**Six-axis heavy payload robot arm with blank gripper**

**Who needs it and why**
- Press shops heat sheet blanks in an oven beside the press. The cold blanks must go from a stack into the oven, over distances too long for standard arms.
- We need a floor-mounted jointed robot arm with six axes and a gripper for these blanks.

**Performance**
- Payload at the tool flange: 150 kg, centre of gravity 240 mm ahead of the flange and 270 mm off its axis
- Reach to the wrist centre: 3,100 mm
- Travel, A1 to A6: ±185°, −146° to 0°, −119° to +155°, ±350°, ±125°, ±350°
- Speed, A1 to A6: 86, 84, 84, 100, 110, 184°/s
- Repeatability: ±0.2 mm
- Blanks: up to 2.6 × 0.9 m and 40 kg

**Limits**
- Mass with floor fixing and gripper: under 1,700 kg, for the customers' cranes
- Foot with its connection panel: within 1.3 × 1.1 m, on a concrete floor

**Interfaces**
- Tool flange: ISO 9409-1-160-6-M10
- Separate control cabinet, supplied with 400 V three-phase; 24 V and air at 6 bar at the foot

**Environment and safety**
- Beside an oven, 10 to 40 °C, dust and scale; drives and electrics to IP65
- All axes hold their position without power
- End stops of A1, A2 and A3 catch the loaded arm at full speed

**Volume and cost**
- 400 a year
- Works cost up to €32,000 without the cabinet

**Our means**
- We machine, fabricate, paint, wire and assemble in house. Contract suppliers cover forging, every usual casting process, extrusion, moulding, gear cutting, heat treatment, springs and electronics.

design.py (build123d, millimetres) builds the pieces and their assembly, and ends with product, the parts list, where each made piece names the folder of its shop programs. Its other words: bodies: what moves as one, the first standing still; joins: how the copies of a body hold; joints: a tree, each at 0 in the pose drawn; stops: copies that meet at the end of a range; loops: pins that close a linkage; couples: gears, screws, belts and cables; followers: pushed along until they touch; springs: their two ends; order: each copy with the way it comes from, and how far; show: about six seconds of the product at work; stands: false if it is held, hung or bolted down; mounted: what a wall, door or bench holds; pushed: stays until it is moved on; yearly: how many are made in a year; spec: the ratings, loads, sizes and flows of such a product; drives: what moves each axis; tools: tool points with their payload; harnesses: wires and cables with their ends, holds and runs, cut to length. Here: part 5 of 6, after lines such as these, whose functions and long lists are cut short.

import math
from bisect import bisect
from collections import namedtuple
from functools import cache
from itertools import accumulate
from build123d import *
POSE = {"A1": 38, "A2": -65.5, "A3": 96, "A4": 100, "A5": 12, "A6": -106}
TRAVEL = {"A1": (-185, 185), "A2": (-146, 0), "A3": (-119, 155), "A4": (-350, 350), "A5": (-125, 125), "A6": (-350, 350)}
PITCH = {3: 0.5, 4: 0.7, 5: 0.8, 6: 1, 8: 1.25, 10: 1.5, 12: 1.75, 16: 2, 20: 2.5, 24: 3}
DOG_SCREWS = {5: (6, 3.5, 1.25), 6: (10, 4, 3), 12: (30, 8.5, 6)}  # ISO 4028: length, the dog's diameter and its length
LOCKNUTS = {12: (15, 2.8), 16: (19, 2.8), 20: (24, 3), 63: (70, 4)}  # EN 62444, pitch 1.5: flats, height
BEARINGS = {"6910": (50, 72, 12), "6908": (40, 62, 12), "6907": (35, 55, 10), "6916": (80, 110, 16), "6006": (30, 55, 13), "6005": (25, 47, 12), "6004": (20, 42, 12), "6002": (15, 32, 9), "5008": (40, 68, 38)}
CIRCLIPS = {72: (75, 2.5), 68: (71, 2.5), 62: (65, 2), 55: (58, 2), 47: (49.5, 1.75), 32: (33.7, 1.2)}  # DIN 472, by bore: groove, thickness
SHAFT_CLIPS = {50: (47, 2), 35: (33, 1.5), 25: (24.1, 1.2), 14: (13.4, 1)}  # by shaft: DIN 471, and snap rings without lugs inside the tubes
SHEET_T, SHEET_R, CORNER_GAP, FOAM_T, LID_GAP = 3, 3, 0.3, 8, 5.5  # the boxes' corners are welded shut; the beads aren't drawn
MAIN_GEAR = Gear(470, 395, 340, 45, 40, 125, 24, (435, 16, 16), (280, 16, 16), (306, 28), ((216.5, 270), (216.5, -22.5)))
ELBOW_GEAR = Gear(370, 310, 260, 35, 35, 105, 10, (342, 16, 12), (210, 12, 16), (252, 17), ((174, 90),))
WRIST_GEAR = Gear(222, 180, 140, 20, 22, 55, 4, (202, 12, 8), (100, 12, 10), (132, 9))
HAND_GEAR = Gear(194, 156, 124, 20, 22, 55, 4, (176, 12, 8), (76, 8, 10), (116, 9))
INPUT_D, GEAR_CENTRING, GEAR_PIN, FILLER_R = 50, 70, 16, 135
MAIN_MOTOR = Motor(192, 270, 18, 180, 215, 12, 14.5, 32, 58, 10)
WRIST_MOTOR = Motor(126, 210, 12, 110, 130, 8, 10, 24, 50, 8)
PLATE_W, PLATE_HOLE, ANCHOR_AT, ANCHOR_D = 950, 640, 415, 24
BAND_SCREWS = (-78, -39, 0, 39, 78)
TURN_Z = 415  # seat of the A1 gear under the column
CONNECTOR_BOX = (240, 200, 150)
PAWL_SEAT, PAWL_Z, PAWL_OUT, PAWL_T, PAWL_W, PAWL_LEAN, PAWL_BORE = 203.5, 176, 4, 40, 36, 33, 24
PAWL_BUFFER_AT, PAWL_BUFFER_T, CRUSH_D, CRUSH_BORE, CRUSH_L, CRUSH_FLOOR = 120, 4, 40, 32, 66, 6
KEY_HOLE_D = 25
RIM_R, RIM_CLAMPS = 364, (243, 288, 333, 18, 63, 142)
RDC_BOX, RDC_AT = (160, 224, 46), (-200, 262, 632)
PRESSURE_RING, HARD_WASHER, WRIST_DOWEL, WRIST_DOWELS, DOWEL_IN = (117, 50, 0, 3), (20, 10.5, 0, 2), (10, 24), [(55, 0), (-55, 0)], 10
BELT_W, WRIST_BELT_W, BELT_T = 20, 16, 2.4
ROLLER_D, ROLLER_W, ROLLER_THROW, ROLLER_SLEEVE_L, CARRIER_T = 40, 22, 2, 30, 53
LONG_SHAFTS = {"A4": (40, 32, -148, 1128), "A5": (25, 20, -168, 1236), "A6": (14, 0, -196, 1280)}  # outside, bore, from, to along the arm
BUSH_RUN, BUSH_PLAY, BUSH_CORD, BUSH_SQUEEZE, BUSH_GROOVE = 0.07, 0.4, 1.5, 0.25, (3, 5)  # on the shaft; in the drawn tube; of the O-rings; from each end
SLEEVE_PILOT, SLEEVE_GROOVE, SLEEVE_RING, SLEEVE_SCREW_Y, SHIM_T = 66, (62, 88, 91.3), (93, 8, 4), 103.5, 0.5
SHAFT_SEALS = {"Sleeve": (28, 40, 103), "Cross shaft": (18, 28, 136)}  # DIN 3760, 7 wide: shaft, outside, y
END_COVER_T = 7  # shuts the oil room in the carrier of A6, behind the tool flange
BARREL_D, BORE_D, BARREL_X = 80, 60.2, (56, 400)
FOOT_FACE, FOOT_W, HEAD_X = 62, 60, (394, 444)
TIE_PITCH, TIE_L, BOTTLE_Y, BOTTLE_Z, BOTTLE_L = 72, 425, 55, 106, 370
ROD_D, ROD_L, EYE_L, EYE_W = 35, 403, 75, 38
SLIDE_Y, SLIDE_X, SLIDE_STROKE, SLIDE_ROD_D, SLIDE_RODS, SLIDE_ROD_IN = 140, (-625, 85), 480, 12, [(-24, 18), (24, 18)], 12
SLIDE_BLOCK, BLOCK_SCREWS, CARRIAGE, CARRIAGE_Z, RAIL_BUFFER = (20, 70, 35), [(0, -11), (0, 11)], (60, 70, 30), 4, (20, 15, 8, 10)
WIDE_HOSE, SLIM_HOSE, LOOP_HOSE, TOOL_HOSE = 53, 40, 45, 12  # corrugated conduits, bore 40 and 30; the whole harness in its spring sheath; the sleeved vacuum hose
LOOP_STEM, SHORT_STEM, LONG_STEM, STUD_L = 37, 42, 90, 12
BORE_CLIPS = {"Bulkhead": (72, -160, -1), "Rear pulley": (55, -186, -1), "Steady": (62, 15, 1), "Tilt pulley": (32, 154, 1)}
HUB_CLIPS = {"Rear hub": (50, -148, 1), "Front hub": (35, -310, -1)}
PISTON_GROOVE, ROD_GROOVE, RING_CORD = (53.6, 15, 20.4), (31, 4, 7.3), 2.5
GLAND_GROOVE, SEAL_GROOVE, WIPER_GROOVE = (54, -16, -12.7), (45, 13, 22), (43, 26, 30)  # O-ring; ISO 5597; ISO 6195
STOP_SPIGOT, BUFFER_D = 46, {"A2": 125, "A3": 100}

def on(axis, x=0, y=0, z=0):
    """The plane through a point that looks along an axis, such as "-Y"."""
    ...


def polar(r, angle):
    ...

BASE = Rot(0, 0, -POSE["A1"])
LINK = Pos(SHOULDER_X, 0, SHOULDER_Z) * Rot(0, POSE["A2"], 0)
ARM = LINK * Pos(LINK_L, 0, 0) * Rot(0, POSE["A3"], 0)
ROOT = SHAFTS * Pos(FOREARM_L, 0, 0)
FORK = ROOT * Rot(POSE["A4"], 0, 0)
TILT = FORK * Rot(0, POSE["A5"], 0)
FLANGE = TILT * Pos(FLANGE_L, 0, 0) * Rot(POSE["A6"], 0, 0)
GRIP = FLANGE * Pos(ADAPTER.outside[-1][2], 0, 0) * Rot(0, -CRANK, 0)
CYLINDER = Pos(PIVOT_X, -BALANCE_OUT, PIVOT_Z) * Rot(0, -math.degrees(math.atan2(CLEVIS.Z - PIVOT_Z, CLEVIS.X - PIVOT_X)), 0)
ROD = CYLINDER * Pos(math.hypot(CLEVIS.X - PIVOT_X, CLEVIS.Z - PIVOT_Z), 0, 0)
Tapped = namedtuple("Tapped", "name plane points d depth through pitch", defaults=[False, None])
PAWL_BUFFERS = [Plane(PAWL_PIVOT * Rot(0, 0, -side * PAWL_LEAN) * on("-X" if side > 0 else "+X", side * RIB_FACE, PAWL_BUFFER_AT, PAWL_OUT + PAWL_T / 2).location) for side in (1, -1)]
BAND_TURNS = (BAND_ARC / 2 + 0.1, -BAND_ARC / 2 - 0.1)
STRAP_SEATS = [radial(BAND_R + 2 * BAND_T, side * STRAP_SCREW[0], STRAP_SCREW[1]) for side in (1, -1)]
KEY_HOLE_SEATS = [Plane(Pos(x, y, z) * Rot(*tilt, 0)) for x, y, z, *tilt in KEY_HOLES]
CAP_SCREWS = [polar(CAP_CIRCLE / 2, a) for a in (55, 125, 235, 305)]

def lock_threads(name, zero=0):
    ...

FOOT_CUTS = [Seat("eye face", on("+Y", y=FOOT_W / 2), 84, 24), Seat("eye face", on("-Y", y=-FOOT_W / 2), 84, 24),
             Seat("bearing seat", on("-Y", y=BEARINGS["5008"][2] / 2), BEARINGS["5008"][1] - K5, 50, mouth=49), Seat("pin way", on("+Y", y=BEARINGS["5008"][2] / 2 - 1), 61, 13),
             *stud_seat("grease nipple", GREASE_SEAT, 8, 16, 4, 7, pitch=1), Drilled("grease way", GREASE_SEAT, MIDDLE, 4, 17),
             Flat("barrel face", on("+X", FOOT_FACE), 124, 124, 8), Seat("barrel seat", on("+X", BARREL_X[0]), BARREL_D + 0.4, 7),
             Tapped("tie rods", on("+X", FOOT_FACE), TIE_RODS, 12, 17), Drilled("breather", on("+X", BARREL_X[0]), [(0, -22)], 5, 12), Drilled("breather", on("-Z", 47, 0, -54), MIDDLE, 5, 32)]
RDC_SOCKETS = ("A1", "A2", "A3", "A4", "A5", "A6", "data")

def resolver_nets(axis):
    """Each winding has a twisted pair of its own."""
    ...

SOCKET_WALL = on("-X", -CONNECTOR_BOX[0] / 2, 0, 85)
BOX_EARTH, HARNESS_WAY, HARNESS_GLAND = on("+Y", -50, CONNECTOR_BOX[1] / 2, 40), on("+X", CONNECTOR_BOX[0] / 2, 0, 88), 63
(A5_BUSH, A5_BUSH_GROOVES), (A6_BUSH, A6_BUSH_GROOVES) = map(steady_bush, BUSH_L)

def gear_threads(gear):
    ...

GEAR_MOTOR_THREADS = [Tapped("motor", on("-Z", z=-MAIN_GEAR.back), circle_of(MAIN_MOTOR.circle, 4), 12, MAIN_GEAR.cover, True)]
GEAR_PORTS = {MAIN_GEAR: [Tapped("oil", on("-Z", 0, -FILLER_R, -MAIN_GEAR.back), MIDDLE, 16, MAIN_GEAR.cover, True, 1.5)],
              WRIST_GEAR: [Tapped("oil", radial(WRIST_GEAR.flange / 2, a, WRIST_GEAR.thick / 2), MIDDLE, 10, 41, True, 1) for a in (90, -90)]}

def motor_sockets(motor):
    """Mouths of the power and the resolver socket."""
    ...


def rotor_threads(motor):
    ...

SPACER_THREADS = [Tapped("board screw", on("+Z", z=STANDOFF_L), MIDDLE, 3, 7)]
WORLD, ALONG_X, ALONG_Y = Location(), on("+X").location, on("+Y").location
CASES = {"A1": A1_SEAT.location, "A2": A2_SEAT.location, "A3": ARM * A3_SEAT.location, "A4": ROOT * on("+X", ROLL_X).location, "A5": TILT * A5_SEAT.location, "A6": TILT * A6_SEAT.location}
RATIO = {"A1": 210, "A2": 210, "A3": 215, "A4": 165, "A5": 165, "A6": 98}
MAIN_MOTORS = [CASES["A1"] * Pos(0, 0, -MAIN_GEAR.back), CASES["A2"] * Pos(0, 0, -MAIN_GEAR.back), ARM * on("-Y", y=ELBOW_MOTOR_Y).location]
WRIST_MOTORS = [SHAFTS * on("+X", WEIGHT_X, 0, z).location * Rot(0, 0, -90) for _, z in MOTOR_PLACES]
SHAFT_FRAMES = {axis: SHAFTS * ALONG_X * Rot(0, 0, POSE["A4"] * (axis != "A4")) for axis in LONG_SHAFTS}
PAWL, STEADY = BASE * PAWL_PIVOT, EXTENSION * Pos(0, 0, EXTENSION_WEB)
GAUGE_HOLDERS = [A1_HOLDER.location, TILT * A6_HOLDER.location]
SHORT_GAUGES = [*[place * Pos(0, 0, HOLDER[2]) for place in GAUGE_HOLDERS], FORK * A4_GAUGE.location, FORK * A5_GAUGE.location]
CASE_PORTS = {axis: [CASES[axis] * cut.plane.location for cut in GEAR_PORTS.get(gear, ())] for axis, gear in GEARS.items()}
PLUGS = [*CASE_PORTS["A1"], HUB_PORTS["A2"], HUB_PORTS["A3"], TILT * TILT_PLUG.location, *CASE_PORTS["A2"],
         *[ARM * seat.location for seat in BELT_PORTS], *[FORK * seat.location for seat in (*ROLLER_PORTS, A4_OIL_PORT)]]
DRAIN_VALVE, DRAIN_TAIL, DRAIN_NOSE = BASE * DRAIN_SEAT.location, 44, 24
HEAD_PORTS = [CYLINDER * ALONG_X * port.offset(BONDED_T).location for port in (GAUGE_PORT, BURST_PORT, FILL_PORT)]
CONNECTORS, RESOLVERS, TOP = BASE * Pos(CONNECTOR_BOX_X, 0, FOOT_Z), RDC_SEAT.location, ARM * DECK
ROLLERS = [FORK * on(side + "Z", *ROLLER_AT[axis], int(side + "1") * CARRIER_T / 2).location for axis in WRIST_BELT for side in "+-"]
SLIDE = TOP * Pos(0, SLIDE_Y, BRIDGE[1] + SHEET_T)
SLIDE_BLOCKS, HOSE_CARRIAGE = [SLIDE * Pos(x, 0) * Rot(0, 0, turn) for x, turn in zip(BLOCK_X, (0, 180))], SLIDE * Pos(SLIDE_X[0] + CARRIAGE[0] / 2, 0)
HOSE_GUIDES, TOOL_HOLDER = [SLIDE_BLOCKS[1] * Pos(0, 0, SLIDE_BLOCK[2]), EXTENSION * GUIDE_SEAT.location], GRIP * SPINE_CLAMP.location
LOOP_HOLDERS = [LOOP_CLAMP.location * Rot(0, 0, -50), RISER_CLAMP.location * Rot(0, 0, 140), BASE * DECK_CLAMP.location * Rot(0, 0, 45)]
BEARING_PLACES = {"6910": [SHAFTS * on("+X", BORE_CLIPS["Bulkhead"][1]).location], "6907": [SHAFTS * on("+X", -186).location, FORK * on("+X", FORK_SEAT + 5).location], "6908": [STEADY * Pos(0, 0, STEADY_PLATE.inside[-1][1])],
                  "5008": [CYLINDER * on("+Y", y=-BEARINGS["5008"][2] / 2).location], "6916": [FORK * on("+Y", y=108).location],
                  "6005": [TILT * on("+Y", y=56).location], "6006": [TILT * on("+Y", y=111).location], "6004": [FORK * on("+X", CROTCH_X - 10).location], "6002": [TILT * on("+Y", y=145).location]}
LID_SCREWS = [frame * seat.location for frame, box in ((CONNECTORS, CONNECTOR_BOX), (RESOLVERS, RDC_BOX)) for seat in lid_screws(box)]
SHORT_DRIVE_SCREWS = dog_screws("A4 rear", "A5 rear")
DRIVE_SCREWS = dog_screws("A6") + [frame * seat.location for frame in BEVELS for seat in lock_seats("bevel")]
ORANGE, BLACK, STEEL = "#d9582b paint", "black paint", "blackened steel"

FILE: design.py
# Loaded screws and the tie rods are class 10.9 and go in with threadlocker; gear flanges and the sleeve's shim get liquid gasket, and the gears their oil; none of it is drawn
SCREWS = {"Stop dog screw": "M16x90", "A3 post screw": "M20x100", "Strap screw": "M6x10", "Crush cup screw": "M16x25", "Sleeve screw": "M4x12", "Gauge holder screw": "M6x30", "Beam bolt": "M8x80",
          "Band screw": "M6x12", "Box screw": "M8x16", "Lid screw": "M5x10", "Socket screw": "M4x12", "Earth screw": "M6x10", "A1 case screw": "M16x65", "A1 carrier screw": "M16x55",
          "A2 case screw": "M16x65", "A2 carrier screw": "M16x55", "Main motor screw": "M12x35", "Board screw": "M3x6", "Stop pin screw": "M20x80", "Pivot screw": "M12x25",
          "Piston screw": "M20x45", "End screw": "M8x20", "A3 case screw": "M12x55", "A3 carrier screw": "M16x55", "Extension screw": "M12x65", "Motor plate screw": "M8x40",
          "Weight screw": "M12x80", "Wrist motor screw": "M8x35", "Root screw": "M10x35", "A4 case screw": "M8x35", "A4 carrier screw": "M10x35", "A5 case screw": "M8x35",
          "A5 carrier screw": "M10x45", "Cap screw": "M5x16", "Roller carrier screw": "M8x50", "Cover screw": "M6x16", "Disc screw": "M5x12", "A6 case screw": "M8x35",
          "A6 carrier screw": "M10x30", "Bridge screw": "M10x20", "Rail screw": "M6x12", "Valve box screw": "M6x16", "Tool screw": "M10x35", "Frame bolt": "M8x20", "Slide block screw": "M6x12",
          "Manifold screw": "M5x45", "Base earth screw": "M8x16"}
STANDARD = {"Base washer": "ISO7089 M24", "Base bolt": "ISO4017 M24x90", "Tie rod": f"ROD M12x{TIE_L}", "Tie nut": "ISO4032 M12", "Rod stud": "ROD M20x55", "Post stud": "ROD M20x55",
            "Head O-ring": "ORING 67x3", **{f"{name} O-ring": f"ORING {groove[0]}x{RING_CORD}" for name, groove in (("Gland", GLAND_GROOVE), ("Rod", ROD_GROOVE), ("Sleeve", SLEEVE_GROOVE))},
            **{f"{axis} bush O-ring": f"ORING {grooves[0][0]}x{BUSH_CORD}" for axis, grooves in (("A5", A5_BUSH_GROOVES), ("A6", A6_BUSH_GROOVES))},
            "Coupling screw": "ISO4026 M6x10", "Cross pin": "ISO2338 5x20", "Lid nut": "CLINCH M5", "Socket nut": "CLINCH M4", "Earth nut": "CLINCH M6", "Strap nut": "CLINCH M6", "Roller screw": "ISO7380 M8x45", "Rail buffer nut": "ISO4032 M8",
            "Tool dowel": "ISO2338 10x24", "Frame nut": "ISO4032 M8", "Cup nut": "ISO4032 M16"}


def xyz(v):
    return [round(c, 4) for c in v]


def at(frame, *point):
    return xyz((frame * Pos(*point)).position if point else frame.position)


def way(frame, *direction):
    return [round(c, 7) for c in (frame * Pos(*(direction or (0, 0, 1)))).position - frame.position]


def females(cuts):
    return [{"male": False, "d": cut.d, "pitch": cut.pitch or PITCH[cut.d], "from": at(cut.plane.location, u, v, 0), "to": at(cut.plane.location, u, v, -cut.depth)} for cut in cuts for u, v in cut.points]


def male(d, length, pitch=None, start=0):
    return [{"male": True, "d": d, "pitch": pitch or PITCH[d], "from": [0, 0, start], "to": [0, 0, start - length]}]


def bought(name, grams, finish="steel", threads=(), material="steel"):
    return {"bought": name, "grams": grams, "finish": finish, "material": material, **({"threads": list(threads)} if threads else {})}


def dog_screw(d, grams):
    length, _, reach = DOG_SCREWS[d]
    return bought(f"dog-point set screw M{d} x {length}, ISO 4028, 45H", grams, STEEL, male(d, length - reach, start=length - reach))


def locknut(d, grams):
    return bought(f"gland locknut M{d} x 1.5", grams, "chrome", [{**male(d, LOCKNUTS[d][1], 1.5, LOCKNUTS[d][1])[0], "male": False}], "brass")


def gear_pieces(kind, gear, name, kg, inputs):
    """A cycloidal gear's mass is shared out: the carrier holds the discs and cranks."""
    return {f"{kind} gear case": bought(name, 385 * kg, ORANGE, females(GEAR_MOTOR_THREADS * (gear is MAIN_GEAR) + GEAR_PORTS.get(gear, []))),
            f"{kind} gear carrier": bought(name, 555 * kg, "steel", females(gear_threads(gear))),
            f"{kind} gear bearing": bought(name, 23 * kg), f"{kind} gear seal": bought(name, 20 + kg, "black rubber", material="rubber FKM"),
            **{piece: bought(name, 850, "steel", threads) for piece, threads in inputs.items()}}


def motor_pieces(kind, motor, name, kg):
    return {f"{kind} motor stator": bought(name, 655 * kg, "#222426 paint"), f"{kind} motor rotor": bought(name, 270 * kg, "steel", females(rotor_threads(motor))),
            f"{kind} motor brake": bought(name, 55 * kg, STEEL), f"{kind} motor resolver": bought(name, 20 * kg, "copper")}


PLANNED = {"Cylinder foot": {"threads": females(cut for cut in FOOT_CUTS if isinstance(cut, Tapped))}}
BOUGHT = {**gear_pieces("Main", MAIN_GEAR, "cycloidal reducer 7000 N m, 210:1, with taper roller main bearings for a tilting moment of 30,000 N m, and motor flange", 102, {"Main gear input": ()}),
          **gear_pieces("Elbow", ELBOW_GEAR, "cycloidal reducer 4900 N m, 215:1, with main bearings", 57, {"Elbow gear input": ()}),
          **gear_pieces("Wrist", WRIST_GEAR, "cycloidal reducer 1300 N m, 165:1, hollow, with main bearings", 14, {"A4 gear input": (), "A5 gear input": ()}),
          **gear_pieces("Hand", HAND_GEAR, "cycloidal reducer 780 N m, 98:1, with main bearings", 10, {"Hand gear input": ()}),
          **motor_pieces("Main", MAIN_MOTOR, "AC servomotor 400 V 6 kW, 27 N m, 3000 rpm, with 24 V brake, resolver and thermistor", 28),
          **motor_pieces("Wrist", WRIST_MOTOR, "AC servomotor 400 V 2.8 kW, 9 N m, 3000 rpm, with 24 V brake, resolver and thermistor", 13),
          # A ring that is tight is so by 0.01, which takes 0.008 of the C3 clearance; where both are, 0.015 of 0.015 to 0.033.
          **{f"Bearing {size} {part}": bought("ball bearing {}-2RS C3, {} x {} x {}".format(size, *BEARINGS[size]), grams)
             for size, grams in (("6910", 65), ("6908", 55), ("6907", 38), ("6916", 190), ("6006", 58), ("6005", 40), ("6004", 34), ("6002", 15)) for part in ("inner", "outer")},
          **{f"Bearing 5008 {part}": bought("sealed double-row cylindrical roller bearing SL04 5008-PP, 40 x 68 x 38", grams) for part, grams in (("inner", 230), ("outer", 320))},
          **{f"Eye bearing {part}": bought("sealed spherical plain bearing GE 25 FW-2RS, PTFE-lined, 25 x 47 x 28", 100) for part in ("inner", "outer")},
          **{f"{axis} snap ring": {**bought(f"snap ring for a {LONG_SHAFTS[axis][0]} mm shaft, without lugs", grams, STEEL, material="spring steel"), "flexible": True} for axis, grams in (("A5", 1.4), ("A6", 0.4))},
          **{f"{name} circlip": {**bought(f"external circlip DIN 471, {shaft} x {SHAFT_CLIPS[shaft][1]}", shaft * shaft // 250, STEEL, material="spring steel"), "flexible": True} for name, (shaft, *_) in HUB_CLIPS.items()},
          **{f"{name} circlip": {**bought(f"internal circlip DIN 472, {bore} x {CIRCLIPS[bore][1]}", grams, STEEL, material="spring steel"), "flexible": True}
             for name, bore, grams in (("Foot", 68, 18), ("Eye", 47, 6), *[(name, bore, bore * bore // 320) for name, (bore, *_) in BORE_CLIPS.items()])},
          "Grease nipple": bought("grease nipple DIN 71412 A, M8 x 1", 4, "zinc steel", male(8, 5.5, 1)),
          **{f"{name} seal": bought(f"radial shaft seal DIN 3760 A {shaft} x {d} x 7", d // 4, "black rubber", material="rubber FKM") for name, (shaft, d, _) in SHAFT_SEALS.items()},
          "Anchor": bought(f"resin anchor M{ANCHOR_D} for dynamic loads, with nut and filling washer", 480, "zinc steel"),
          "End cover": bought(f"rubber-coated gearbox end cover {INPUT_D} x {END_COVER_T}", 14, "black rubber", material="rubber FKM"),
          "Wrist dowel": bought("hardened diamond locating pin with a pulling thread, {} x {}, shank m6, head f6".format(*WRIST_DOWEL), 12), "A5 carrier washer": bought("hardened washer 20 x 10.5 x 2, 300 HV", 3.6, STEEL),
          **{name: bought(f"toothed washer DIN 6798 A, for M{d}", d / 12, "zinc steel") for name, d in (("Earth washer", 6), ("Base earth washer", 8))},
          "Brush strip": bought("clip-on brush strip, 2 mm edge clip", 300, "dark grey plastic", material="PVC"),
          "Main motor socket": bought("M40 power panel socket, 630 V, 3 x 70 A, 2 x 30 A and a leading earth contact on its shell", 190, "chrome", material="zinc"),
          "Wrist motor socket": bought("M23 power panel socket, 630 V, 5 x 28 A and a leading earth contact on its shell", 70, "chrome", male(20, 10, 1.5), "brass"),
          "Data socket": bought("M23 panel socket, 12 poles", 60, "chrome", male(20, 10, 1.5), "brass"), "Tool socket": bought("M12 panel socket, 8 poles", 25, "chrome", male(16, 10, 1.5), "brass"),
          "Air inlet": bought("bulkhead push-in fitting for 10 mm hose", 40, "brass", male(16, 10, 1.5), "brass"),
          "Board spacer": bought("hexagon spacer M3 x 12, male-female", 2, "brass", male(3, SHEET_T) + females(SPACER_THREADS), "brass"),
          "Gland": bought("cable gland M12 x 1.5 for 3.5 to 7 mm cable", 14, "chrome", male(12, 7, 1.5), "brass"),
          "Gland locknut": locknut(12, 2), "Small locknut": locknut(16, 3), "Large locknut": locknut(20, 5), "Harness locknut": locknut(HARNESS_GLAND, 38),
          "Drive screw": dog_screw(6, 1.2), "Short drive screw": dog_screw(5, 0.5), "Pivot lock screw": dog_screw(12, 18),
          "Harness gland": bought("cable gland M63 x 1.5 with a multi-hole sealing insert", 300, "chrome", male(HARNESS_GLAND, 10, 1.5), "brass"),
          **{f"{name} lid seal": bought(f"self-adhesive foam frame {box[0]} x {box[1]}, 8 x {FOAM_T}", 8, "black rubber", material="foam") for name, box in (("Connector", CONNECTOR_BOX), ("Resolver", RDC_BOX))},
          **{f"{axis} buffer": bought(f"polyurethane buffer sleeve {BUFFER_D[axis]} x 50 x 50, {shore} Shore A", grams, "black rubber", material="TPU") for axis, shore, grams in (("A2", 90, 620), ("A3", 95, 360))},
          "Rail buffer": bought("polyurethane stop buffer {} x {} on an M{} stud".format(*RAIL_BUFFER), 12, "black rubber", male(*RAIL_BUFFER[2:]), "TPU"),
          "Pawl washer": bought("support ring DIN 988, 25 x 35 x 2", 7, STEEL),
          "Pawl buffer": bought(f"push-in polyurethane buffer {CRUSH_D} x {PAWL_BUFFER_T} for a {CRUSH_BORE} mm bore, 95 Shore A", 16, "black rubber", material="TPU"),
          "Dog dowel": bought(f"hardened dowel pin ISO 8734, {GEAR_PIN} x 60", 94), "Hole cap": bought(f"push-in rubber cap for a {KEY_HOLE_D} mm hole", 2, "black rubber", material="rubber NBR"),
          "Drain fitting": bought("straight fitting M16 x 1.5 with seal, for 10 mm hose", 55, "brass", male(16, 12, 1.5), "brass"),
          "Drain valve": bought("bulkhead oil drain valve M12 x 1.5 with cap, for 10 mm hose", 70, "brass", male(12, 32, 1.5), "brass"),
          "Tension cam": bought("eccentric hexagon clamp on an M8 cam screw, 1.5 throw", 18, STEEL, male(8, 12)),
          "Wrist buffer": bought("polyurethane stop buffer 30 x 15 on an M8 stud", 22, "black rubber", male(8, 10), "TPU"),
          "Pivot washer": bought("shaft end washer 48 x 13 x 6", 80, STEEL), "End washer": bought("shaft end washer 36 x 9 x 4", 30, STEEL),
          **{f"{name} bonded seal": bought(f"bonded sealing washer M{d}, steel with an NBR lip, 600 bar", d // 6, "zinc steel") for name, d in (("Small", 12), ("Large", 20))},
          "Rod wiper": bought("rod wiper ISO 6195 A, 35 x 43", 3, "black rubber", material="rubber NBR"),
          "Rod seal": bought("hydraulic rod seal 35 x 45 x 8, 400 bar", 6, "black rubber", material="rubber NBR"), "Piston seal": bought("hydraulic piston seal 60, 400 bar", 4, "black rubber", material="rubber NBR"),
          "Accumulator": bought("bladder accumulator 1.5 l, 330 bar, nitrogen", 8000, "#202426 paint", male(20, 14, 1.5)),
          "Pressure gauge": bought("pressure gauge 50 mm, 400 bar", 150, "chrome", male(12, 12, 1.5)), "Filling valve": bought("filling valve, 400 bar", 80, "zinc steel", male(12, 12, 1.5)),
          "Burst disc": bought("screw-in burst disc, 330 bar", 28, "zinc steel", male(12, 12, 1.5)),  # stud ends to DIN 3852 form A, on bonded seals
          "Elbow key": bought("parallel key DIN 6885 A 10 x 8 x 40", 24), "Cross key": bought("parallel key DIN 6885 A 5 x 5 x 20", 4),
          **{name: bought(f"endless toothed belt AT5, high-power grade (GEN III), {wide} wide, {length} long, high-flex steel cords", wide * length // 280, "#4a4630 plastic", material="TPU")
             for name, wide, length in (("Rear belt", BELT_W, 525), ("A5 wrist belt", WRIST_BELT_W, 1125), ("A6 wrist belt", WRIST_BELT_W, 995))},
          **{name: bought(f"flanged belt idler {ROLLER_D} x {ROLLER_W} on ball bearings, eccentric, with a hexagon", grams) for name, grams in (("Guide roller", 150), ("Roller sleeve", 35))},
          "Bevel gear": bought("mitre gear, module 2.5, 24 teeth, splined bore, case-hardened and lapped", 250, threads=females(lock_threads("bevel"))),
          "Gauge cartridge": bought("mastering gauge cartridge M12 with cap", 35, "zinc steel", male(12, STUD_L)), "Screw plug": bought("screw plug DIN 910 M16 x 1.5 with seal", 35, "zinc steel", male(16, 12, 1.5)),
          "Long gauge cartridge": bought("mastering gauge cartridge M12 with a long pin and cap", 50, "zinc steel", male(12, STUD_L)),
          "Taper plug": bought("taper plug DIN 906 M10 x 1", 4, "zinc steel", male(10, 8, 1, -0.5)),
          "Valve box": bought("vacuum ejector unit 200 l/min with suction and blow-off valves, non-return valve and vacuum switch, 24 V 10 W, in a protective housing", 4500, "#1d2660 paint", material="aluminium"),
          "Wide holder": bought("hinged conduit clamp, size 40, on an M12 stud", 110, "black plastic", male(12, STUD_L), "PA6"),
          "Tall holder": bought("hinged conduit clamp, size 40, on an M12 post", 210, "grey plastic", male(12, STUD_L), "PA6"),
          "Slim holder": bought("hinged conduit clamp, size 30, on an M12 stud", 90, "grey plastic", male(12, STUD_L), "PA6"),
          "Loop holder": bought(f"hinged harness clamp, bore {LOOP_HOSE}, on an M12 stud", 95, "grey plastic", male(12, STUD_L), "PA6"),
          "Hose guide": bought(f"sliding guide ring, bore {WIDE_HOSE} with flared mouths, on an M12 stud", 100, "black plastic", male(12, STUD_L), "PA6"),
          "Tool holder": bought(f"hinged hose clamp, bore {TOOL_HOSE}, on an M12 post", 190, "grey plastic", male(12, STUD_L), "PA6"),
          "Tie mount": bought("self-adhesive cable tie mount 28 x 28", 2, "white plastic", material="PA6"),
          "Suction cup": bought("bellows suction cup 90 on a sprung M16 stem", 380, "grey plastic", male(16, 68, start=70), "aluminium"),
          "Manifold": bought("vacuum distributor block, one inlet and eight push-in outlets", 600, "#3a5fa8 paint", material="aluminium")}


def n(name, last, first=1):
    """The copies of a piece from first to last."""
    return [f"{name}-{k}" for k in range(first, last + 1)]


def one(*names):
    return [name if name[-1].isdigit() and "-" in name[-3:] else name + "-1" for name in names]


def gear_fixed(kind, k=1):
    return [f"{kind} gear case-{k}", *n(f"{kind} gear bearing", 2 * k, 2 * k - 1), f"{kind} gear seal-{k}"]


def motor_fixed(kind, k):
    return [f"{kind} motor {part}-{k}" for part in ("stator", "brake", "resolver")]


def motor_unit(kind, k):
    return [*motor_fixed(kind, k), f"{kind} motor rotor-{k}"]


def rings(size, k=1):
    return [f"Bearing {size} inner-{k}", f"Bearing {size} outer-{k}"]


BODIES = {
    "base": one("Floor plate", "Base"),
    "pawl": one("Stop pawl"),
    "column": [*one("Column", "Resolver box", "Resolver box lid", "Resolver board", "Pivot pin", "Pivot washer", "Pivot screw", "Tall holder-1"), *gear_fixed("Main", 1), *gear_fixed("Main", 2),
               *motor_fixed("Main", 1), *motor_fixed("Main", 2), *n("Main motor screw", 8), *n("A1 case screw", 14), *n("A2 case screw", 16), *n("Box screw", 4, 3), *n("Lid screw", 8, 5),
               *one("Stop dog", "Dog dowel", "Pivot lock screw", "Bearing 5008 inner", "Resolver lid seal", "Gauge holder", "Gauge cartridge", "Zero pin", "Screw plug-1", "Screw plug-5"),
               *n("Stop dog screw", 2), *n("Lid nut", 8, 5), *n("Gland locknut", 7), *n("Gauge holder screw", 2), *n("Hole cap", 4), *n("Loop holder", 2),
               *n("Board spacer", 6), *n("Board screw", 6), *n("Gland", 7), *n("Stop pin", 2), *n("Stop pin screw", 2), *n("A2 buffer", 2), *n("Slim holder", 6)],
    "link arm": [*one("Link arm", "Main gear carrier-2", "Elbow gear carrier", "Clevis pin", "Eye bearing inner", "End washer", "End screw"), *n("A2 carrier screw", 16), *n("A3 carrier screw", 12), *n("Stop pin", 4, 3),
                 *n("Stop pin screw", 4, 3), "A2 buffer-3", "A3 buffer-1", *n("Screw plug", 3, 2), *n("Tall holder", 3, 2), *n("Long gauge cartridge", 2)],
    "forearm": [*one("Arm housing", "Arm extension", "Motor plate", "Counterweight", "Wrist root", "Steady plate", "Bearing 6910 outer", "Bearing 6908 outer", "Bridge", "Hose rail", "Valve box", "Zero pin-2"),
                *gear_fixed("Elbow"), *gear_fixed("Wrist", 1), *motor_fixed("Main", 3), *[copy for k in (1, 2, 3) for copy in motor_fixed("Wrist", k)], *n("Main motor screw", 12, 9),
                *n("Wrist motor screw", 12), *n("A3 case screw", 16), *n("A4 case screw", 12), *n("Extension screw", 12), *n("Motor plate screw", 8), *n("Weight screw", 4), *n("Root screw", 16),
                *n("Rear belt", 2), *n("Elbow stop pin", 2), *n("A3 post screw", 2), *n("A3 buffer", 3, 2), *n("Screw plug", 7, 6), *n("Tension cam", 2),
                *one("Bulkhead circlip", "Steady circlip", "Rail buffer", "Rail buffer nut"), *n("Slide block", 2), *n("Slide block screw", 4), *n("Slide rod", 2), *n("Return spring", 2),
                *n("Bridge screw", 3), *n("Rail screw", 4), *n("Valve box screw", 4), *n("Wide holder", 3), *n("Hose guide", 2), *n("Taper plug", 2)],
    "hose carriage": one("Hose carriage", "Slim holder-7"),
    "fork": [*one("Wrist fork", "Bearing cap", "Roller carrier", "A5 wrist belt", "A6 wrist belt", "Cover gasket", "Belt cover", "Centring cap", "Bearing 6907 outer-2", "Bearing 6004 outer",
                  "Bearing 6916 outer"), *n("Wrist gear carrier", 2), *n("A4 carrier screw", 12), *n("A5 carrier screw", 12), *n("Cap screw", 4), *n("Roller carrier screw", 2),
             *n("Roller sleeve", 4), *n("Roller screw", 4), *n("Cover screw", 12), *n("Wrist buffer", 2), *n("Gauge cartridge", 4, 3), *n("Screw plug", 12, 8),
             "Pressure ring-1", *n("A5 carrier washer", 12), *n("Wrist dowel", 4)],
    "tilt housing": [*one("Tilt housing", "Bearing sleeve", "Sleeve shim", "Sleeve seal", "Sleeve O-ring", "Bearing 6916 inner", "Gauge holder-2", "Gauge cartridge-2", "Screw plug-4"), *gear_fixed("Wrist", 2), *gear_fixed("Hand"),
                     *n("A5 case screw", 12), *n("A6 case screw", 12), *one("Bearing 6005 outer", "Bearing 6006 outer"), *n("Sleeve screw", 8), *n("Gauge holder screw", 4, 3), *n("Taper plug", 4, 3)],
    "flange": [*one("Tool flange", "Hand gear carrier", "Gripper adapter", "Tool dowel", "Gripper spine", "Manifold", "End cover", "Tool holder"), *n("A6 carrier screw", 8), *n("Tool screw", 6), *n("Gripper beam", 2),
               *n("Gripper outrigger", 2), *n("Beam plate", 4), *n("Beam bolt", 8), *n("Frame bolt", 4), *n("Frame nut", 12), *n("Suction cup", 8), *n("Cup nut", 8), *n("Manifold screw", 2), *n("Tie mount", 16)],
    "cylinder": [*one("Cylinder foot", "Bearing 5008 outer", "Foot circlip", "Grease nipple", "Cylinder barrel", "Cylinder head", "Head O-ring", "Rod gland", "Gland O-ring", "Rod seal", "Rod wiper", "Gland retainer",
                      "Pressure gauge", "Burst disc", "Filling valve"), *n("Tie rod", 4), *n("Tie nut", 4), *n("Accumulator", 2), *n("Small bonded seal", 3), *n("Large bonded seal", 2)],
    "piston rod": one("Piston rod", "Rod O-ring", "Piston", "Piston seal", "Piston screw", "Rod stud", "Rod eye", "Eye bearing outer", "Eye circlip"),
    "A1 rotor": one("Main motor rotor-1", "Main gear input-1"),
    "A2 rotor": one("Main motor rotor-2", "Main gear input-2"),
    "A3 rotor": [*one("Main motor rotor-3", "Elbow gear input", "Elbow shaft", "Elbow coupling", "Coupling screw"), *n("Elbow key", 2)],
    "A4 rotor": one("Wrist motor rotor-1", "Motor pulley-1", "End washer-2", "End screw-2"),
    "A5 rotor": one("Wrist motor rotor-2", "Motor pulley-2", "End washer-3", "End screw-3"),
    "A4 shaft": [*one("A4 shaft", "A4 rear pulley", "A4 gear input", "Bearing 6910 inner", "Bearing 6907 outer", "Bearing 6908 inner", "Rear pulley circlip", "Rear hub circlip"), *n("Short drive screw", 2),
                 *n("Pulley flange", 2), *n("A5 steady bush", 2), *n("A5 bush O-ring", 4)],
    "A5 shaft": [*one("A5 shaft", "A5 rear pulley", "A5 front pulley", "Front hub circlip"), *n("Bearing 6907 inner", 2), *n("Short drive screw", 4, 3), *n("Pulley flange", 4, 3),
                 *n("A5 snap ring", 4), *n("A6 steady bush", 2), *n("A6 bush O-ring", 4)],
    "A6 shaft": [*one("A6 shaft", "A6 coupling", "Cross pin", "Wrist motor rotor-3", "A6 front pulley", "Bearing 6004 inner", "Drive screw"), *n("A6 snap ring", 4)],
    "A5 cross shaft": one("Cross shaft", "A5 gear input", "A5 tilt pulley", "Pulley disc", "Disc screw", "Bearing 6002 inner", "Cross key"),
    "A6 cross shaft": [*one("A6 tilt pulley", "Bevel gear", "Bearing 6002 outer", "Cross shaft seal", "Tilt pulley circlip", "Bearing 6005 inner", "Bearing 6006 inner"), *n("Drive screw", 3, 2)],
    "A6 input": [*one("Hand gear input", "Bevel gear-2"), *n("Drive screw", 5, 4)],
    **{f"roller {k}": [f"Guide roller-{k}"] for k in (1, 2, 3, 4)}}


def hinge(name, parent, frame, direction=(0, 0, 1), moves=None):
    travel = {"range": [end - POSE[name] for end in TRAVEL[name]]} if name in TRAVEL else {}
    return {"name": name, "type": "hinge", "on": parent, "moves": moves or name, "at": at(frame), "axis": way(frame, *direction), **travel}

X, Y, Z, BACK, RIGHT, DOWN = (1, 0, 0), (0, 1, 0), (0, 0, 1), (-1, 0, 0), (0, -1, 0), (0, 0, -1)
ROD_DRAWN = (ROD.position - CYLINDER.position).length - EYE_L - ROD_L - 36
DRAWS_HOSE = {"after": {"hose slide": SLIDE_STROKE}}  # toward the ends of their travel A4 and A6 wind the hose round the wrist
JOINTS = [hinge("A1", "base", Pos(0, 0, TURN_Z), Z, "column"), hinge("A2", "column", LINK, Y, "link arm"), hinge("A3", "link arm", ARM, Y, "forearm"),
          {**hinge("A4", "forearm", ROOT, X, "fork"), **DRAWS_HOSE}, hinge("A5", "fork", FORK, Y, "tilt housing"), {**hinge("A6", "tilt housing", FLANGE, X, "flange"), **DRAWS_HOSE},
          {**hinge("balance pivot", "column", CYLINDER, Y, "cylinder"), "range": [-6, 28]},
          {"name": "balance stroke", "type": "slide", "on": "cylinder", "moves": "piston rod", "at": at(CYLINDER, HEAD_X[0], 0, 0), "axis": way(CYLINDER, *X),
           "range": [round(BARREL_X[0] - ROD_DRAWN, 2), round(BARREL_X[1] - 36 - ROD_DRAWN, 2)]},
          {**hinge("trailing stop", "base", PAWL * Pos(0, 0, PAWL_OUT + PAWL_T / 2), moves="pawl"), "range": [0, 2 * PAWL_LEAN]},
          {"name": "hose slide", "type": "slide", "on": "forearm", "moves": "hose carriage", "at": at(HOSE_CARRIAGE, 0, *SLIDE_RODS[0]), "axis": way(SLIDE, *X), "range": [0, SLIDE_STROKE]},
          hinge("A1 rotor", "column", MAIN_MOTORS[0]), hinge("A2 rotor", "column", MAIN_MOTORS[1]), hinge("A3 rotor", "forearm", MAIN_MOTORS[2]),
          hinge("A4 rotor", "forearm", WRIST_MOTORS[0]), hinge("A5 rotor", "forearm", WRIST_MOTORS[1]), hinge("A4 shaft", "forearm", CASES["A4"]),
          # These turns are counted from the fork and the tilt housing: A4 also winds A5 and A6, and A5 winds A6, which the controller takes out
          hinge("A5 shaft", "fork", BEARING_PLACES["6907"][1]), hinge("A6 shaft", "fork", BEARING_PLACES["6004"][0]),
          hinge("A5 cross shaft", "fork", FORK, Y), hinge("A6 cross shaft", "tilt housing", TILT, Y), hinge("A6 input", "tilt housing", TILT, X),
          *[hinge(f"roller {k}", "fork", place) for k, place in enumerate(ROLLERS, 1)]]


def reduced(follows, axis, between):
    return {"follows": follows, "drive": axis, "ratio": RATIO[axis], "between": one(*between), "unit": True}


def belted(follows, drive, between, belt):
    return {"follows": follows, "drive": drive, "between": one(*between), "belt": one(belt)[0]}


COUPLES = [reduced("A1 rotor", "A1", ["Main gear input-1", "Main gear carrier-1"]), reduced("A2 rotor", "A2", ["Main gear input-2", "Main gear carrier-2"]),
           reduced("A3 rotor", "A3", ["Elbow gear input", "Elbow gear carrier"]), reduced("A4 shaft", "A4", ["A4 gear input", "Wrist gear carrier-1"]),
           reduced("A5 cross shaft", "A5", ["A5 gear input", "Wrist gear case-2"]), reduced("A6 input", "A6", ["Hand gear input", "Hand gear carrier"]),
           belted("A4 rotor", "A4 shaft", ["Motor pulley-1", "A4 rear pulley"], "Rear belt-1"),
           belted("A5 shaft", "A5 cross shaft", ["A5 front pulley", "A5 tilt pulley"], "A5 wrist belt"), belted("A5 rotor", "A5 shaft", ["Motor pulley-2", "A5 rear pulley"], "Rear belt-2"),
           {"follows": "A6 cross shaft", "drive": "A6 input", "ratio": -1, "between": n("Bevel gear", 2)},
           belted("A6 shaft", "A6 cross shaft", ["A6 front pulley", "A6 tilt pulley"], "A6 wrist belt"),
           *[belted(f"roller {k}", f"{axis} cross shaft", [f"Guide roller-{k}", f"{axis} tilt pulley"], f"{axis} wrist belt") for k, axis in enumerate(("A5", "A5", "A6", "A6"), 1)]]


def drive(axis, kind, k, speed, **more):
    """Ratings from the motor's standstill and peak torque, the ratio, and 82% efficiency."""
    rated, peak = {"Main": (27, 80), "Wrist": (9, 24)}[kind]
    gain = 0.82 * RATIO[axis]
    return {"joint": axis, "by": [f"{kind} motor stator-{k}", f"{kind} motor rotor-{k}"], "rated": round(rated * gain, -2), "peak": round(peak * gain, -2), "speed": speed, "brake": True, **more}


def put(copies, frame, direction, travel):
    return {"put": one(copies) if isinstance(copies, str) and copies[0] != "@" else [copies] if isinstance(copies, str) else copies, "from": way(frame, *direction), "travel": travel}


def group(name, first, *steps):
    return {"group": name, "steps": [{"put": one(first) if isinstance(first, str) else first}, *steps]}


def wound(belt):
    return {"put": one(belt), "in_place": "wound"}  # the belts are endless: each is looped slack over its pulleys, and then tensioned


def locked(numbers, travel, piece="Drive screw", places=DRIVE_SCREWS):
    return [put(f"{piece}-{k}", places[k - 1], Z, travel) for k in numbers]


def plugged(*numbers, travel=40):
    return locked(numbers, travel, "Screw plug", PLUGS)


def opened(*pieces):
    """Seals and snap rings, which are sprung into their grooves."""
    return [{"put": one(piece), "in_place": "opened"} for piece in pieces]


def buffered(direction, pins, screws, buffers):
    """A pair of stop pins."""
    return [put(copies, WORLD, direction, 140) for copies in (pins, screws, buffers)]


def flanged(axis, k):
    name = f"{axis} flanged pulley"
    return [group(name, f"{axis} rear pulley", put(f"Pulley flange-{k}", ARM, BACK, 20), put(f"Pulley flange-{k + 1}", ARM, X, 70)), put("@" + name, ARM, BACK, 60),
            *locked((k, k + 1), 40, "Short drive screw", SHORT_DRIVE_SCREWS)]


def steadied(axis):
    return [*opened(f"{axis} snap ring-2", f"{axis} snap ring-3"), put(f"{axis} steady bush-1", ARM, BACK, 500), put(f"{axis} steady bush-2", ARM, X, 620),
            *opened(f"{axis} snap ring-1", f"{axis} snap ring-4", *n(f"{axis} bush O-ring", 4))]


def sealed(name, frame):
    return group(f"{name} lid", f"{name} box lid", put(f"{name} lid seal", frame, DOWN, 40))


ORDER = [
    {"put": one("Floor plate")}, put(n("Anchor", 4), WORLD, Z, 60), put(n("Base pad", 4), WORLD, Z, 60),
    # A1
    group("pedestal", "Column", put([*gear_fixed("Main", 1), *one("Main gear carrier", "Main gear input")], WORLD, DOWN, 120), put(n("A1 case screw", 14), WORLD, DOWN, 120),
          group("dog", "Stop dog", put("Dog dowel", WORLD, Z, 50)), put("@dog", WORLD, DOWN, 120), put(n("Stop dog screw", 2), WORLD, DOWN, 160), put("Loop holder-1", WORLD, DOWN, 100),
          group("stand", "Base", *[put(f"{piece}-{k}", BASE * seat.location, Z, 320) for k, seat in enumerate(PAWL_BUFFERS, 1) for piece in ("Crush cup", "Crush cup screw", "Pawl buffer")],
                put("Stop pawl", PAWL * Rot(0, 0, -PAWL_LEAN / 2), Y, 220), put(n("Pawl washer", 2), PAWL, Y, 220), put("Pawl pin", PAWL, Z, 300)),
          put("@stand", WORLD, DOWN, 140), put(n("A1 carrier screw", 16), WORLD, DOWN, 280), put("Drain valve", DRAIN_VALVE, Z, 120), put("Drain fitting", WORLD, DOWN, 240)),
    put("@pedestal", WORLD, Z, 100),
    *[{"put": n(piece, 2 * k + 2, 2 * k + 1), "path": [[0, 0, 100], way(BASE, x, y, 0)]} for piece in ("Base washer", "Base bolt") for k, (x, y) in enumerate(((900, 0), (0, 900), (-900, 0), (0, -900)))],
    {"put": ["Loop holder-3"], "path": [[0, 0, 30], [0, 300, 0]]}, {"put": ["Screw plug-1"], "path": [[0, 0, 80], [0, 300, 0]]},
    {"put": motor_unit("Main", 1), "path": [[0, 0, 95], [0, 520, 0]]}, {"put": n("Main motor screw", 4), "path": [[0, 0, 320], [0, 420, 0]]},  # a long bit turns these through the holes in the roof
    *[put(f"Hole cap-{k}", seat.location, Z, 60) for k, seat in enumerate(KEY_HOLE_SEATS, 1)],
    # A2
    put([*gear_fixed("Main", 2), *one("Main gear carrier-2", "Main gear input-2")], WORLD, RIGHT, 320), put(n("A2 case screw", 16), WORLD, RIGHT, 300),
    *plugged(5, travel=500), put(motor_unit("Main", 2), WORLD, Y, 560), put(n("Main motor screw", 8, 5), WORLD, Y, 520), *buffered(RIGHT, n("Stop pin", 2), n("Stop pin screw", 2), n("A2 buffer", 2)),
    put("Pivot pin", WORLD, RIGHT, 180), put("Pivot lock screw", WORLD, BACK, 60), put("Zero pin-1", WORLD, RIGHT, 140),
    group("link", "Link arm", *buffered(Y, n("Stop pin", 4, 3), n("Stop pin screw", 4, 3), ["A2 buffer-3", "A3 buffer-1"]), put(n("Screw plug", 3, 2) + n("Long gauge cartridge", 2), WORLD, RIGHT, 200)),
    put("@link", WORLD, RIGHT, 260), put(n("A2 carrier screw", 16), WORLD, RIGHT, 240), put(n("Tall holder", 3, 2), WORLD, RIGHT, 200),
    # A3 and the wrist's motors
    group("arm", "Arm housing",
          put([*gear_fixed("Elbow"), *one("Elbow gear carrier", "Elbow gear input")], WORLD, RIGHT, 80), put(n("A3 case screw", 16), WORLD, RIGHT, 140),
          *buffered(RIGHT, n("Elbow stop pin", 2), n("A3 post screw", 2), n("A3 buffer", 3, 2)), put("Zero pin-2", WORLD, RIGHT, 140), put(rings("6910"), ARM, BACK, 100), put("Bulkhead circlip", ARM, BACK, 100),
          group("A4 drive shaft", "A4 shaft", *flanged("A4", 1), put(rings("6907", 1), ARM, BACK, 40), put("Rear pulley circlip", ARM, BACK, 40)), put("@A4 drive shaft", ARM, BACK, 1400),
          put("Rear hub circlip", ARM, X, 1320),  # the pliers reach it through the seat of the A3 motor
          group("A5 drive shaft", "A5 shaft", *steadied("A5"), *flanged("A5", 3)), put("@A5 drive shaft", ARM, BACK, 1500),
          group("A6 drive shaft", "A6 shaft", *steadied("A6"), put("A6 coupling", ARM, BACK, 60), put("Cross pin", SHAFT_FRAMES["A6"], X, 40)), put("@A6 drive shaft", ARM, BACK, 1550),
          group("A3 drive shaft", "Elbow shaft", put(n("Elbow key", 2), ARM, X, 30), put("Elbow coupling", WORLD, Y, 80), put("Coupling screw", ARM, BACK, 30)), put("@A3 drive shaft", WORLD, Y, 360),
          put(motor_unit("Main", 3), WORLD, Y, 100), put(n("Main motor screw", 12, 9), WORLD, Y, 330),
          # The belts go on while their room is open. Each outer motor enters 15 mm nearer the middle, picks up its slack belt, and is drawn out on its seat.
          wound("Rear belt-1"), wound("Rear belt-2"), put("Motor plate", ARM, BACK, 60), put(n("Motor plate screw", 8), ARM, BACK, 60),
          *[step for k in (1, 2) for step in (group(f"A{k + 3} motor", motor_unit("Wrist", k), put(f"Motor pulley-{k}", ARM, X, 70), put(f"End washer-{k + 1}", ARM, X, 50), put(f"End screw-{k + 1}", ARM, X, 60)),
                                              {"put": [f"@A{k + 3} motor"], "path": [way(ARM, -5, 0, 0), way(ARM, 0, 0, 15 * (-1) ** k), way(ARM, -115, 0, 0)]})],
          put(n("Tension cam", 2), ARM, BACK, 250), put(motor_unit("Wrist", 3), ARM, BACK, 280), put(n("Wrist motor screw", 12), ARM, BACK, 250), *plugged(6, 7),
          put("Counterweight", ARM, BACK, 260), put(n("Weight screw", 4), ARM, BACK, 420)),
    put("@arm", WORLD, Y, 120), put(n("A3 carrier screw", 12), WORLD, RIGHT, 220),
    # A4
    put("Arm extension", ARM, X, 640), group("steady", "Steady plate", put(rings("6908"), ARM, X, 30), put("Steady circlip", ARM, X, 30)), put("@steady", ARM, X, 620),
    put(n("Extension screw", 12), ARM, X, 660), put("Wrist root", ARM, X, 230), put(n("Root screw", 16), ARM, X, 230),
    put([*gear_fixed("Wrist", 1), *one("Wrist gear carrier", "A4 gear input")], ARM, X, 250), put(n("A4 case screw", 12), ARM, X, 180),
    *locked((1, 2), 40, "Taper plug", CASE_PORTS["A4"]),
    group("fork", "Wrist fork", put(n("Wrist dowel", 2), ARM, BACK, 120)), put("@fork", ARM, X, 200),
    group("front pulley", "A5 front pulley", put("Pressure ring", ARM, BACK, 40), put(rings("6907", 2), ARM, BACK, 40), put("Front hub circlip", ARM, BACK, 40)), put("@front pulley", ARM, X, 470),
    put(n("A4 carrier screw", 12), ARM, X, 470), put("A6 front pulley", ARM, X, 400), *locked([1], 210),
    # A5 and A6
    group("hand", "Tilt housing", put([*gear_fixed("Wrist", 2), *one("Wrist gear carrier-2", "A5 gear input")], TILT, RIGHT, 60), put(n("A5 case screw", 12), TILT, RIGHT, 80),
          group("A6 gear", [*gear_fixed("Hand"), *one("Hand gear carrier", "Hand gear input")], put("Bevel gear-2", TILT, BACK, 50), *locked((4, 5), 100), put("End cover", TILT, X, 30)), put("@A6 gear", TILT, X, 150),
          put(n("A6 case screw", 12), TILT, X, 80), put("Tool flange", TILT, X, 50), put(n("A6 carrier screw", 8), TILT, X, 60), *plugged(4),
          *locked((3, 4), 40, "Taper plug", CASE_PORTS["A4"] + CASE_PORTS["A5"])),
    put("@hand", ARM, X, 260), put("Centring cap", FORK, RIGHT, 70), put(n("Wrist dowel", 4, 3), FORK, RIGHT, 80), put(n("A5 carrier washer", 12), FORK, RIGHT, 80), put(n("A5 carrier screw", 12), FORK, RIGHT, 80),
    group("sleeve", "Bearing sleeve", put("Sleeve shim", FORK, RIGHT, 60), *opened("Sleeve O-ring"), put("Sleeve seal", FORK, Y, 30),
          group("tilt pulley", "A6 tilt pulley", put(rings("6006"), FORK, RIGHT, 120)), put("@tilt pulley", FORK, Y, 120), put(rings("6005"), FORK, RIGHT, 60),  # the pulley's face lies on the anvil for both bearings
          put("Bevel gear-1", FORK, RIGHT, 50), *locked((2, 3), 50), put("Cross shaft seal", FORK, Y, 30)),
    put("@sleeve", FORK, Y, 200), put(n("Sleeve screw", 8), FORK, Y, 120), put(rings("6916"), FORK, Y, 110),
    group("cross shaft", "Cross shaft", put(rings("6002"), FORK, Y, 50), put("Cross key", FORK, X, 20)), put("@cross shaft", FORK, Y, 320), put("Tilt pulley circlip", FORK, Y, 60), put("A5 tilt pulley", FORK, Y, 60),
    group("rollers", "Roller carrier", *[step for k, place in enumerate(ROLLERS, 1) for step in (put([f"Guide roller-{k}", f"Roller sleeve-{k}"], place, Z, 50), put(f"Roller screw-{k}", place, Z, 60))]),
    put("@rollers", FORK, Y, 110), wound("A5 wrist belt"), wound("A6 wrist belt"), put(n("Roller carrier screw", 2), FORK, Y, 100), put("Pulley disc", FORK, Y, 30), put("Disc screw", FORK, Y, 40),
    group("cap", "Bearing cap", put(rings("6004"), ARM, BACK, 30)), {"put": ["@cap"], "path": [way(FORK, 25, 0, 0), way(FORK, 0, 0, 260)]},
    *[{"put": [f"Cap screw-{k}"], "path": [way(FORK, 25, 0, 0), way(FORK, 0, 0, math.copysign(120, z))]} for k, (_, z) in enumerate(CAP_SCREWS, 1)],
    put("Cover gasket", FORK, Y, 30), put("Belt cover", FORK, Y, 30), put(n("Cover screw", 12), FORK, Y, 40), put("Wrist buffer-1", FORK, Z, 60), put("Wrist buffer-2", FORK, DOWN, 60),
    *plugged(8, 9, 10, 11, 12),
    *[put(copies, place, Z, 60) for k, place in enumerate(GAUGE_HOLDERS, 1) for copies in (f"Gauge holder-{k}", n("Gauge holder screw", 2 * k, 2 * k - 1))], *locked((1, 2, 3, 4), 60, "Gauge cartridge", SHORT_GAUGES),
    # counterbalance
    group("counterbalance", "Cylinder head", put("Head O-ring", CYLINDER, BACK, 30),
          *[put(copy, place, Z, 40) for k, (place, piece) in enumerate(zip(HEAD_PORTS, ("Pressure gauge", "Burst disc", "Filling valve")), 1) for copy in (f"Small bonded seal-{k}", piece)],
          group("gland", "Rod gland", *opened("Rod seal", "Rod wiper", "Gland O-ring")), put("@gland", CYLINDER, X, 40),
          group("rod", "Piston rod", *opened("Rod O-ring"), put("Piston", CYLINDER, BACK, 30), put("Piston screw", CYLINDER, BACK, 90), *opened("Piston seal")), put("@rod", CYLINDER, BACK, 260),
          put("Cylinder barrel", CYLINDER, BACK, 320), put(n("Large bonded seal", 2), CYLINDER, BACK, 400), put(n("Accumulator", 2), CYLINDER, BACK, 400),
          group("foot", "Cylinder foot", put(rings("5008"), WORLD, RIGHT, 100), put("Foot circlip", WORLD, RIGHT, 40), put("Grease nipple", CYLINDER, BACK, 20), put(n("Tie rod", 4), CYLINDER, X, 40)),
          put("@foot", CYLINDER, BACK, 440), put("Gland retainer", CYLINDER, X, 180), put(n("Tie nut", 4), CYLINDER, X, 160), put("Rod stud", CYLINDER, X, 50),
          group("eye", "Rod eye", put(one("Eye bearing inner", "Eye bearing outer"), WORLD, Y, 60), put("Eye circlip", WORLD, Y, 40)), put("@eye", CYLINDER, X, 50)),
    {**put("@counterbalance", WORLD, RIGHT, 260), "turn": {"at": at(CYLINDER), "axis": Y, "angle": 12}},
    put("Pivot washer", WORLD, RIGHT, 100), put("Pivot screw", WORLD, RIGHT, 120), put("Clevis pin", WORLD, RIGHT, 170),
    {"put": one("End washer"), "path": [[0, 25, 0], way(LINK, 0, 0, 300)]}, {"put": one("End screw"), "path": [[0, 35, 0], way(LINK, 0, 0, 300)]},
    # boxes, holders and the harness
    group("connectors", "Connector box", *[{"put": [f"Lid nut-{k}"], "path": [way(LID_SCREWS[k - 1], 0, 0, -10), [0, 0, 40]]} for k in (1, 2, 3, 4)],
          {"put": n("Socket nut", 12), "path": [way(BASE, 20, 0, 0), [0, 0, 120]]}, {"put": one("Earth nut"), "path": [way(BASE, 0, -20, 0), [0, 0, 130]]},
          {"put": one("Harness gland"), "path": [way(BASE, -20, 0, 0), [0, 0, 120]]}, put("Harness locknut", BASE, X, 20),
          put([*n("Main motor socket", 3), *n("Wrist motor socket", 3), *one("Data socket", "Tool socket", "Air inlet")], BASE, BACK, 40),
          {"put": [*n("Large locknut", 4), *n("Small locknut", 2)], "path": [way(BASE, 20, 0, 0), [0, 0, 140]]},
          put(n("Socket screw", 12), BASE, BACK, 60), put("Earth washer", BASE, Y, 30), put("Earth screw", BASE, Y, 30)),
    put("@connectors", BASE, BACK, 300), put(n("Box screw", 2), WORLD, Z, 190), put(n("Base earth washer", 2), WORLD, Z, 60), put(n("Base earth screw", 2), WORLD, Z, 60),
    group("resolvers", "Resolver box", *[{"put": [f"Lid nut-{k}"], "path": [way(LID_SCREWS[k - 1], 0, 0, -10), [0, 40, 0]]} for k in (5, 6, 7, 8)],
          put(n("Gland", 7), WORLD, X, 25), {"put": n("Gland locknut", 7), "path": [[-40, 0, 0], [0, 60, 0]]}),
    put("@resolvers", WORLD, Y, 150), put(n("Box screw", 4, 3), WORLD, Y, 150), put(n("Board spacer", 6), WORLD, Y, 150), put("Resolver board", WORLD, Y, 150), put(n("Board screw", 6), WORLD, Y, 150),
    {"put": one("Tall holder"), "path": [[0, 0, -25], [-200, 0, 0]]},
    *[{"put": [f"Slim holder-{k}"], "path": [[0, 0, 14], xyz((*polar(330, a), 0))]} for k, a in enumerate(RIM_CLAMPS, 1)],
    put("Wide holder-1", ARM, Z, 150), put(n("Wide holder", 3, 2), WORLD, Y, 330), put("Loop holder-2", LOOP_HOLDERS[1], Z, 30), put("Hose guide-2", HOSE_GUIDES[1], Z, 30),
    put("Bridge", TOP, Z, 100), put(n("Bridge screw", 3), TOP, Z, 200),
    group("slide", "Slide block-1", put(n("Slide rod", 2), TOP, X, 30), put("Hose carriage", TOP, X, 750), put(n("Return spring", 2), TOP, X, 700), put("Slide block-2", TOP, X, 30)),
    group("rail", "Hose rail", put("Rail buffer", TOP, Z, 80), put("Rail buffer nut", TOP, DOWN, 30), put("@slide", TOP, Z, 80), put(n("Slide block screw", 4), TOP, DOWN, 30),
          put(["Slim holder-7", "Hose guide-1"], TOP, Z, 80)), put("@rail", TOP, Z, 60), put(n("Rail screw", 4), TOP, Z, 100),
    put("Valve box", TOP, Z, 100), put(n("Valve box screw", 4), TOP, Z, 170),
    *[step for k, (turn, seat) in enumerate(zip(BAND_TURNS, STRAP_SEATS), 1)
      for step in (group(f"guard {k}", f"Band-{k}", put(f"Strap nut-{k}", BASE * seat.location, DOWN, 20), put(f"Brush strip-{k}", WORLD, Z, 40)), put(f"@guard {k}", BASE * Rot(0, 0, turn), X, 600))],
    *[put(f"Band screw-{k}", BASE * Rot(0, 0, a), X, 150) for k, a in enumerate([turn + a for turn in BAND_TURNS for a in BAND_SCREWS], 1)],
    put("Band strap", BASE, X, 150), *[put(f"Strap screw-{k}", BASE * seat.location, Z, 150) for k, seat in enumerate(STRAP_SEATS, 1)], put("Post stud", WORLD, Z, 60), put("Zero post", WORLD, Z, 60),
    sealed("Connector", CONNECTORS), {"put": ["@Connector lid"], "path": [[0, 0, 40], way(BASE, -300, 0, 0)]}, put(n("Lid screw", 2), BASE, Y, 60), put(n("Lid screw", 4, 3), BASE, RIGHT, 60),
    sealed("Resolver", RESOLVERS), put("@Resolver lid", WORLD, Y, 100), {"put": n("Lid screw", 6, 5), "path": [[0, 0, -20], [0, 200, 0]]}, put(n("Lid screw", 8, 7), WORLD, Z, 60),
    # gripper
    group("gripper", "Gripper adapter", put("Gripper spine", FLANGE, X, 40), put(n("Beam plate", 2), GRIP, DOWN, 60), put(n("Gripper beam", 2), GRIP, DOWN, 60), put(n("Beam plate", 4, 3), GRIP, DOWN, 60),
          put(n("Beam bolt", 8), GRIP, Z, 200), put(n("Gripper outrigger", 2), GRIP, Z, 160),
          put(n("Frame bolt", 4), GRIP, Z, 140), put(n("Frame nut", 12), GRIP, DOWN, 70), put(n("Suction cup", 8), GRIP, DOWN, 110), put(n("Cup nut", 8), GRIP, Z, 160)),
    put("Tool dowel", FLANGE, X, 30), put("@gripper", FLANGE, X, 60), {"put": n("Tool screw", 6), "from": way(FLANGE, *X), "travel": 60}, put("Manifold", GRIP, Z, 80), put(n("Manifold screw", 2), GRIP, Z, 80),
    put(n("Tie mount", 2), GRIP, RIGHT, 40), put(n("Tie mount", 4, 3), GRIP, Y, 40), put(n("Tie mount", 16, 5), GRIP, Z, 40), put("Tool holder", GRIP, Z, 40)]

# ================================================================ wiring
# The cabinet is left out. It holds the main switch, the fuses, the six inverters, the brake outputs and the stop circuit, which cuts the inverters and lets the brakes fall in.
#   400 V three-phase   inverter of each axis -> its own coded motor socket -> screened motor cable -> motor
#                       A1 to A3: 18 A, and 53 A for seconds, on 4 mm2 (insulated for 90 C: 22 A in this bundle) and M40 contacts of 70 A; A4 to A6: 6 and 16 A, on 1.5 mm2 and M23 contacts of 28 A
#   protective earth    leading contact of each motor socket -> its shell, and the motor's frame; cabinet -> 16 mm2 -> earth screw on the base -> 10 mm2 -> connector box
#   24 V brakes         brake outputs -> motor socket -> two cores of each motor cable -> brake; 1 A each
#   24 V logic, 0.5 A   data socket -> data cable -> resolver board (fused), which makes 5 V and 3.3 V and answers over RS-422
#   resolvers and thermistors: inputs J1 to J6 of the resolver board, by one screened cable of twisted pairs each
#   24 V valves, 0.5 A  tool socket -> tool cable -> valve box
#   air, 6 bar          air inlet -> valve box, whose ejector draws a vacuum on SUCK, and whose second valve sends air the same way on BLOW
#   vacuum              valve box, with the non-return valve and the switch for VACUUM_OK -> hose package -> manifold -> suction cups
def plug(copy, by, frame, angled=None, **more):
    return {"on": copy, "by": by, "at": at(frame), "out": way(frame), **({"exit": angled} if angled else {}), **more}


def panel(copy, by, u, v, depth, **more):
    """A socket in the connector box's wall, whose crimp contacts are pushed into its back after threading."""
    return plug(copy, by, CONNECTORS * SOCKET_WALL.location * on("-Z", u, v, -depth).location, drawn=copy, fitted_in_place=True, **more)


def holders(piece, places, stem, numbers):
    return {f"{piece.lower()} {k}": {"by": f"{piece} holder-{k}", "at": at(places[k - 1], 0, 0, stem), "along": way(places[k - 1], *X)} for k in numbers}


def breakout(frame, point, direction):
    return {"at": at(frame, *point), "along": way(frame, *Vector(direction).normalized())}


def led(frame, *points):
    return [at(frame, *point) for point in points]


def covered(cover, *via):
    return {"via": list(via), "cover": cover}


def motor_cable(axis):
    k = int(axis[1])
    mm2, d, amps = (4, 13.5, 18) if k <= 3 else (1.5, 10, 6)
    cores = ((f"{axis}_U", "black", amps), (f"{axis}_V", "brown", amps), ("PE", "green-yellow", 0), (f"{axis}_BRAKE", "red 1 mm2", 1), (f"{axis}_BRAKE_0V", "blue 1 mm2", 1), (f"{axis}_W", "grey", amps))
    return {"kind": f"6x{mm2} screened robot cable", "d": d, "from": f"{axis} socket", "to": f"{axis} motor",
            "cores": [[net, str(pin), str(pin), colour, load] for pin, (net, colour, load) in enumerate(cores, 1)]}


def signal_cable(start, end, nets, amps):
    colours = ("white", "brown", "green", "yellow", "grey", "pink", "blue", "red")  # DIN 47100
    return {"kind": "8x0.25 screened robot cable", "d": 6.8, "from": start, "to": end, "cores": [[net, str(pin), str(pin), colours[pin - 1], amps] for pin, net in enumerate(nets, 1)]}


def resolver_cable(axis):
    return signal_cable(f"{axis} board", f"{axis} resolver", resolver_nets(axis), 0.1)


def hose(d, bore, start, end):
    return {"kind": f"PU hose {d}x{bore}", "d": d, "from": start, "to": end}


def pick(table, *names):
    return {name: table[name] for name in names}


AXES = list(TRAVEL)
MOTORS = dict(zip(AXES, [(f"{kind} motor stator-{k}", motor, place) for kind, motor, places in (("Main", MAIN_MOTOR, MAIN_MOTORS), ("Wrist", WRIST_MOTOR, WRIST_MOTORS)) for k, place in enumerate(places, 1)]))
PLUG_EXITS = {"A1": (Y, Y), "A2": (DOWN, DOWN), "A3": [way(ARM, *DOWN)] * 2, **{axis: [way(ARM * Rot(0, a, 0), *X) for a in turns] for axis, turns in (("A4", (50, 50)), ("A5", (0, -40)), ("A6", (45, 45)))}}
MOTOR_ENDS = {f"{axis} {what}": plug(copy, by, place * socket.location, angled, keyed="a label with the axis") for axis, (copy, motor, place) in MOTORS.items()
              for what, by, socket, angled in zip(("motor", "resolver"), ("M40 6" if motor is MAIN_MOTOR else "M23 6", "M17 8"), motor_sockets(motor), PLUG_EXITS[axis])}
BOARD_ENDS = {f"{name} board": {"board": "Resolver board-1", "ref": f"J{k}", "fitted_in_place": True, "keyed": "each cable is held by its own gland, in line with its socket"} for k, name in enumerate(RDC_SOCKETS, 1)}
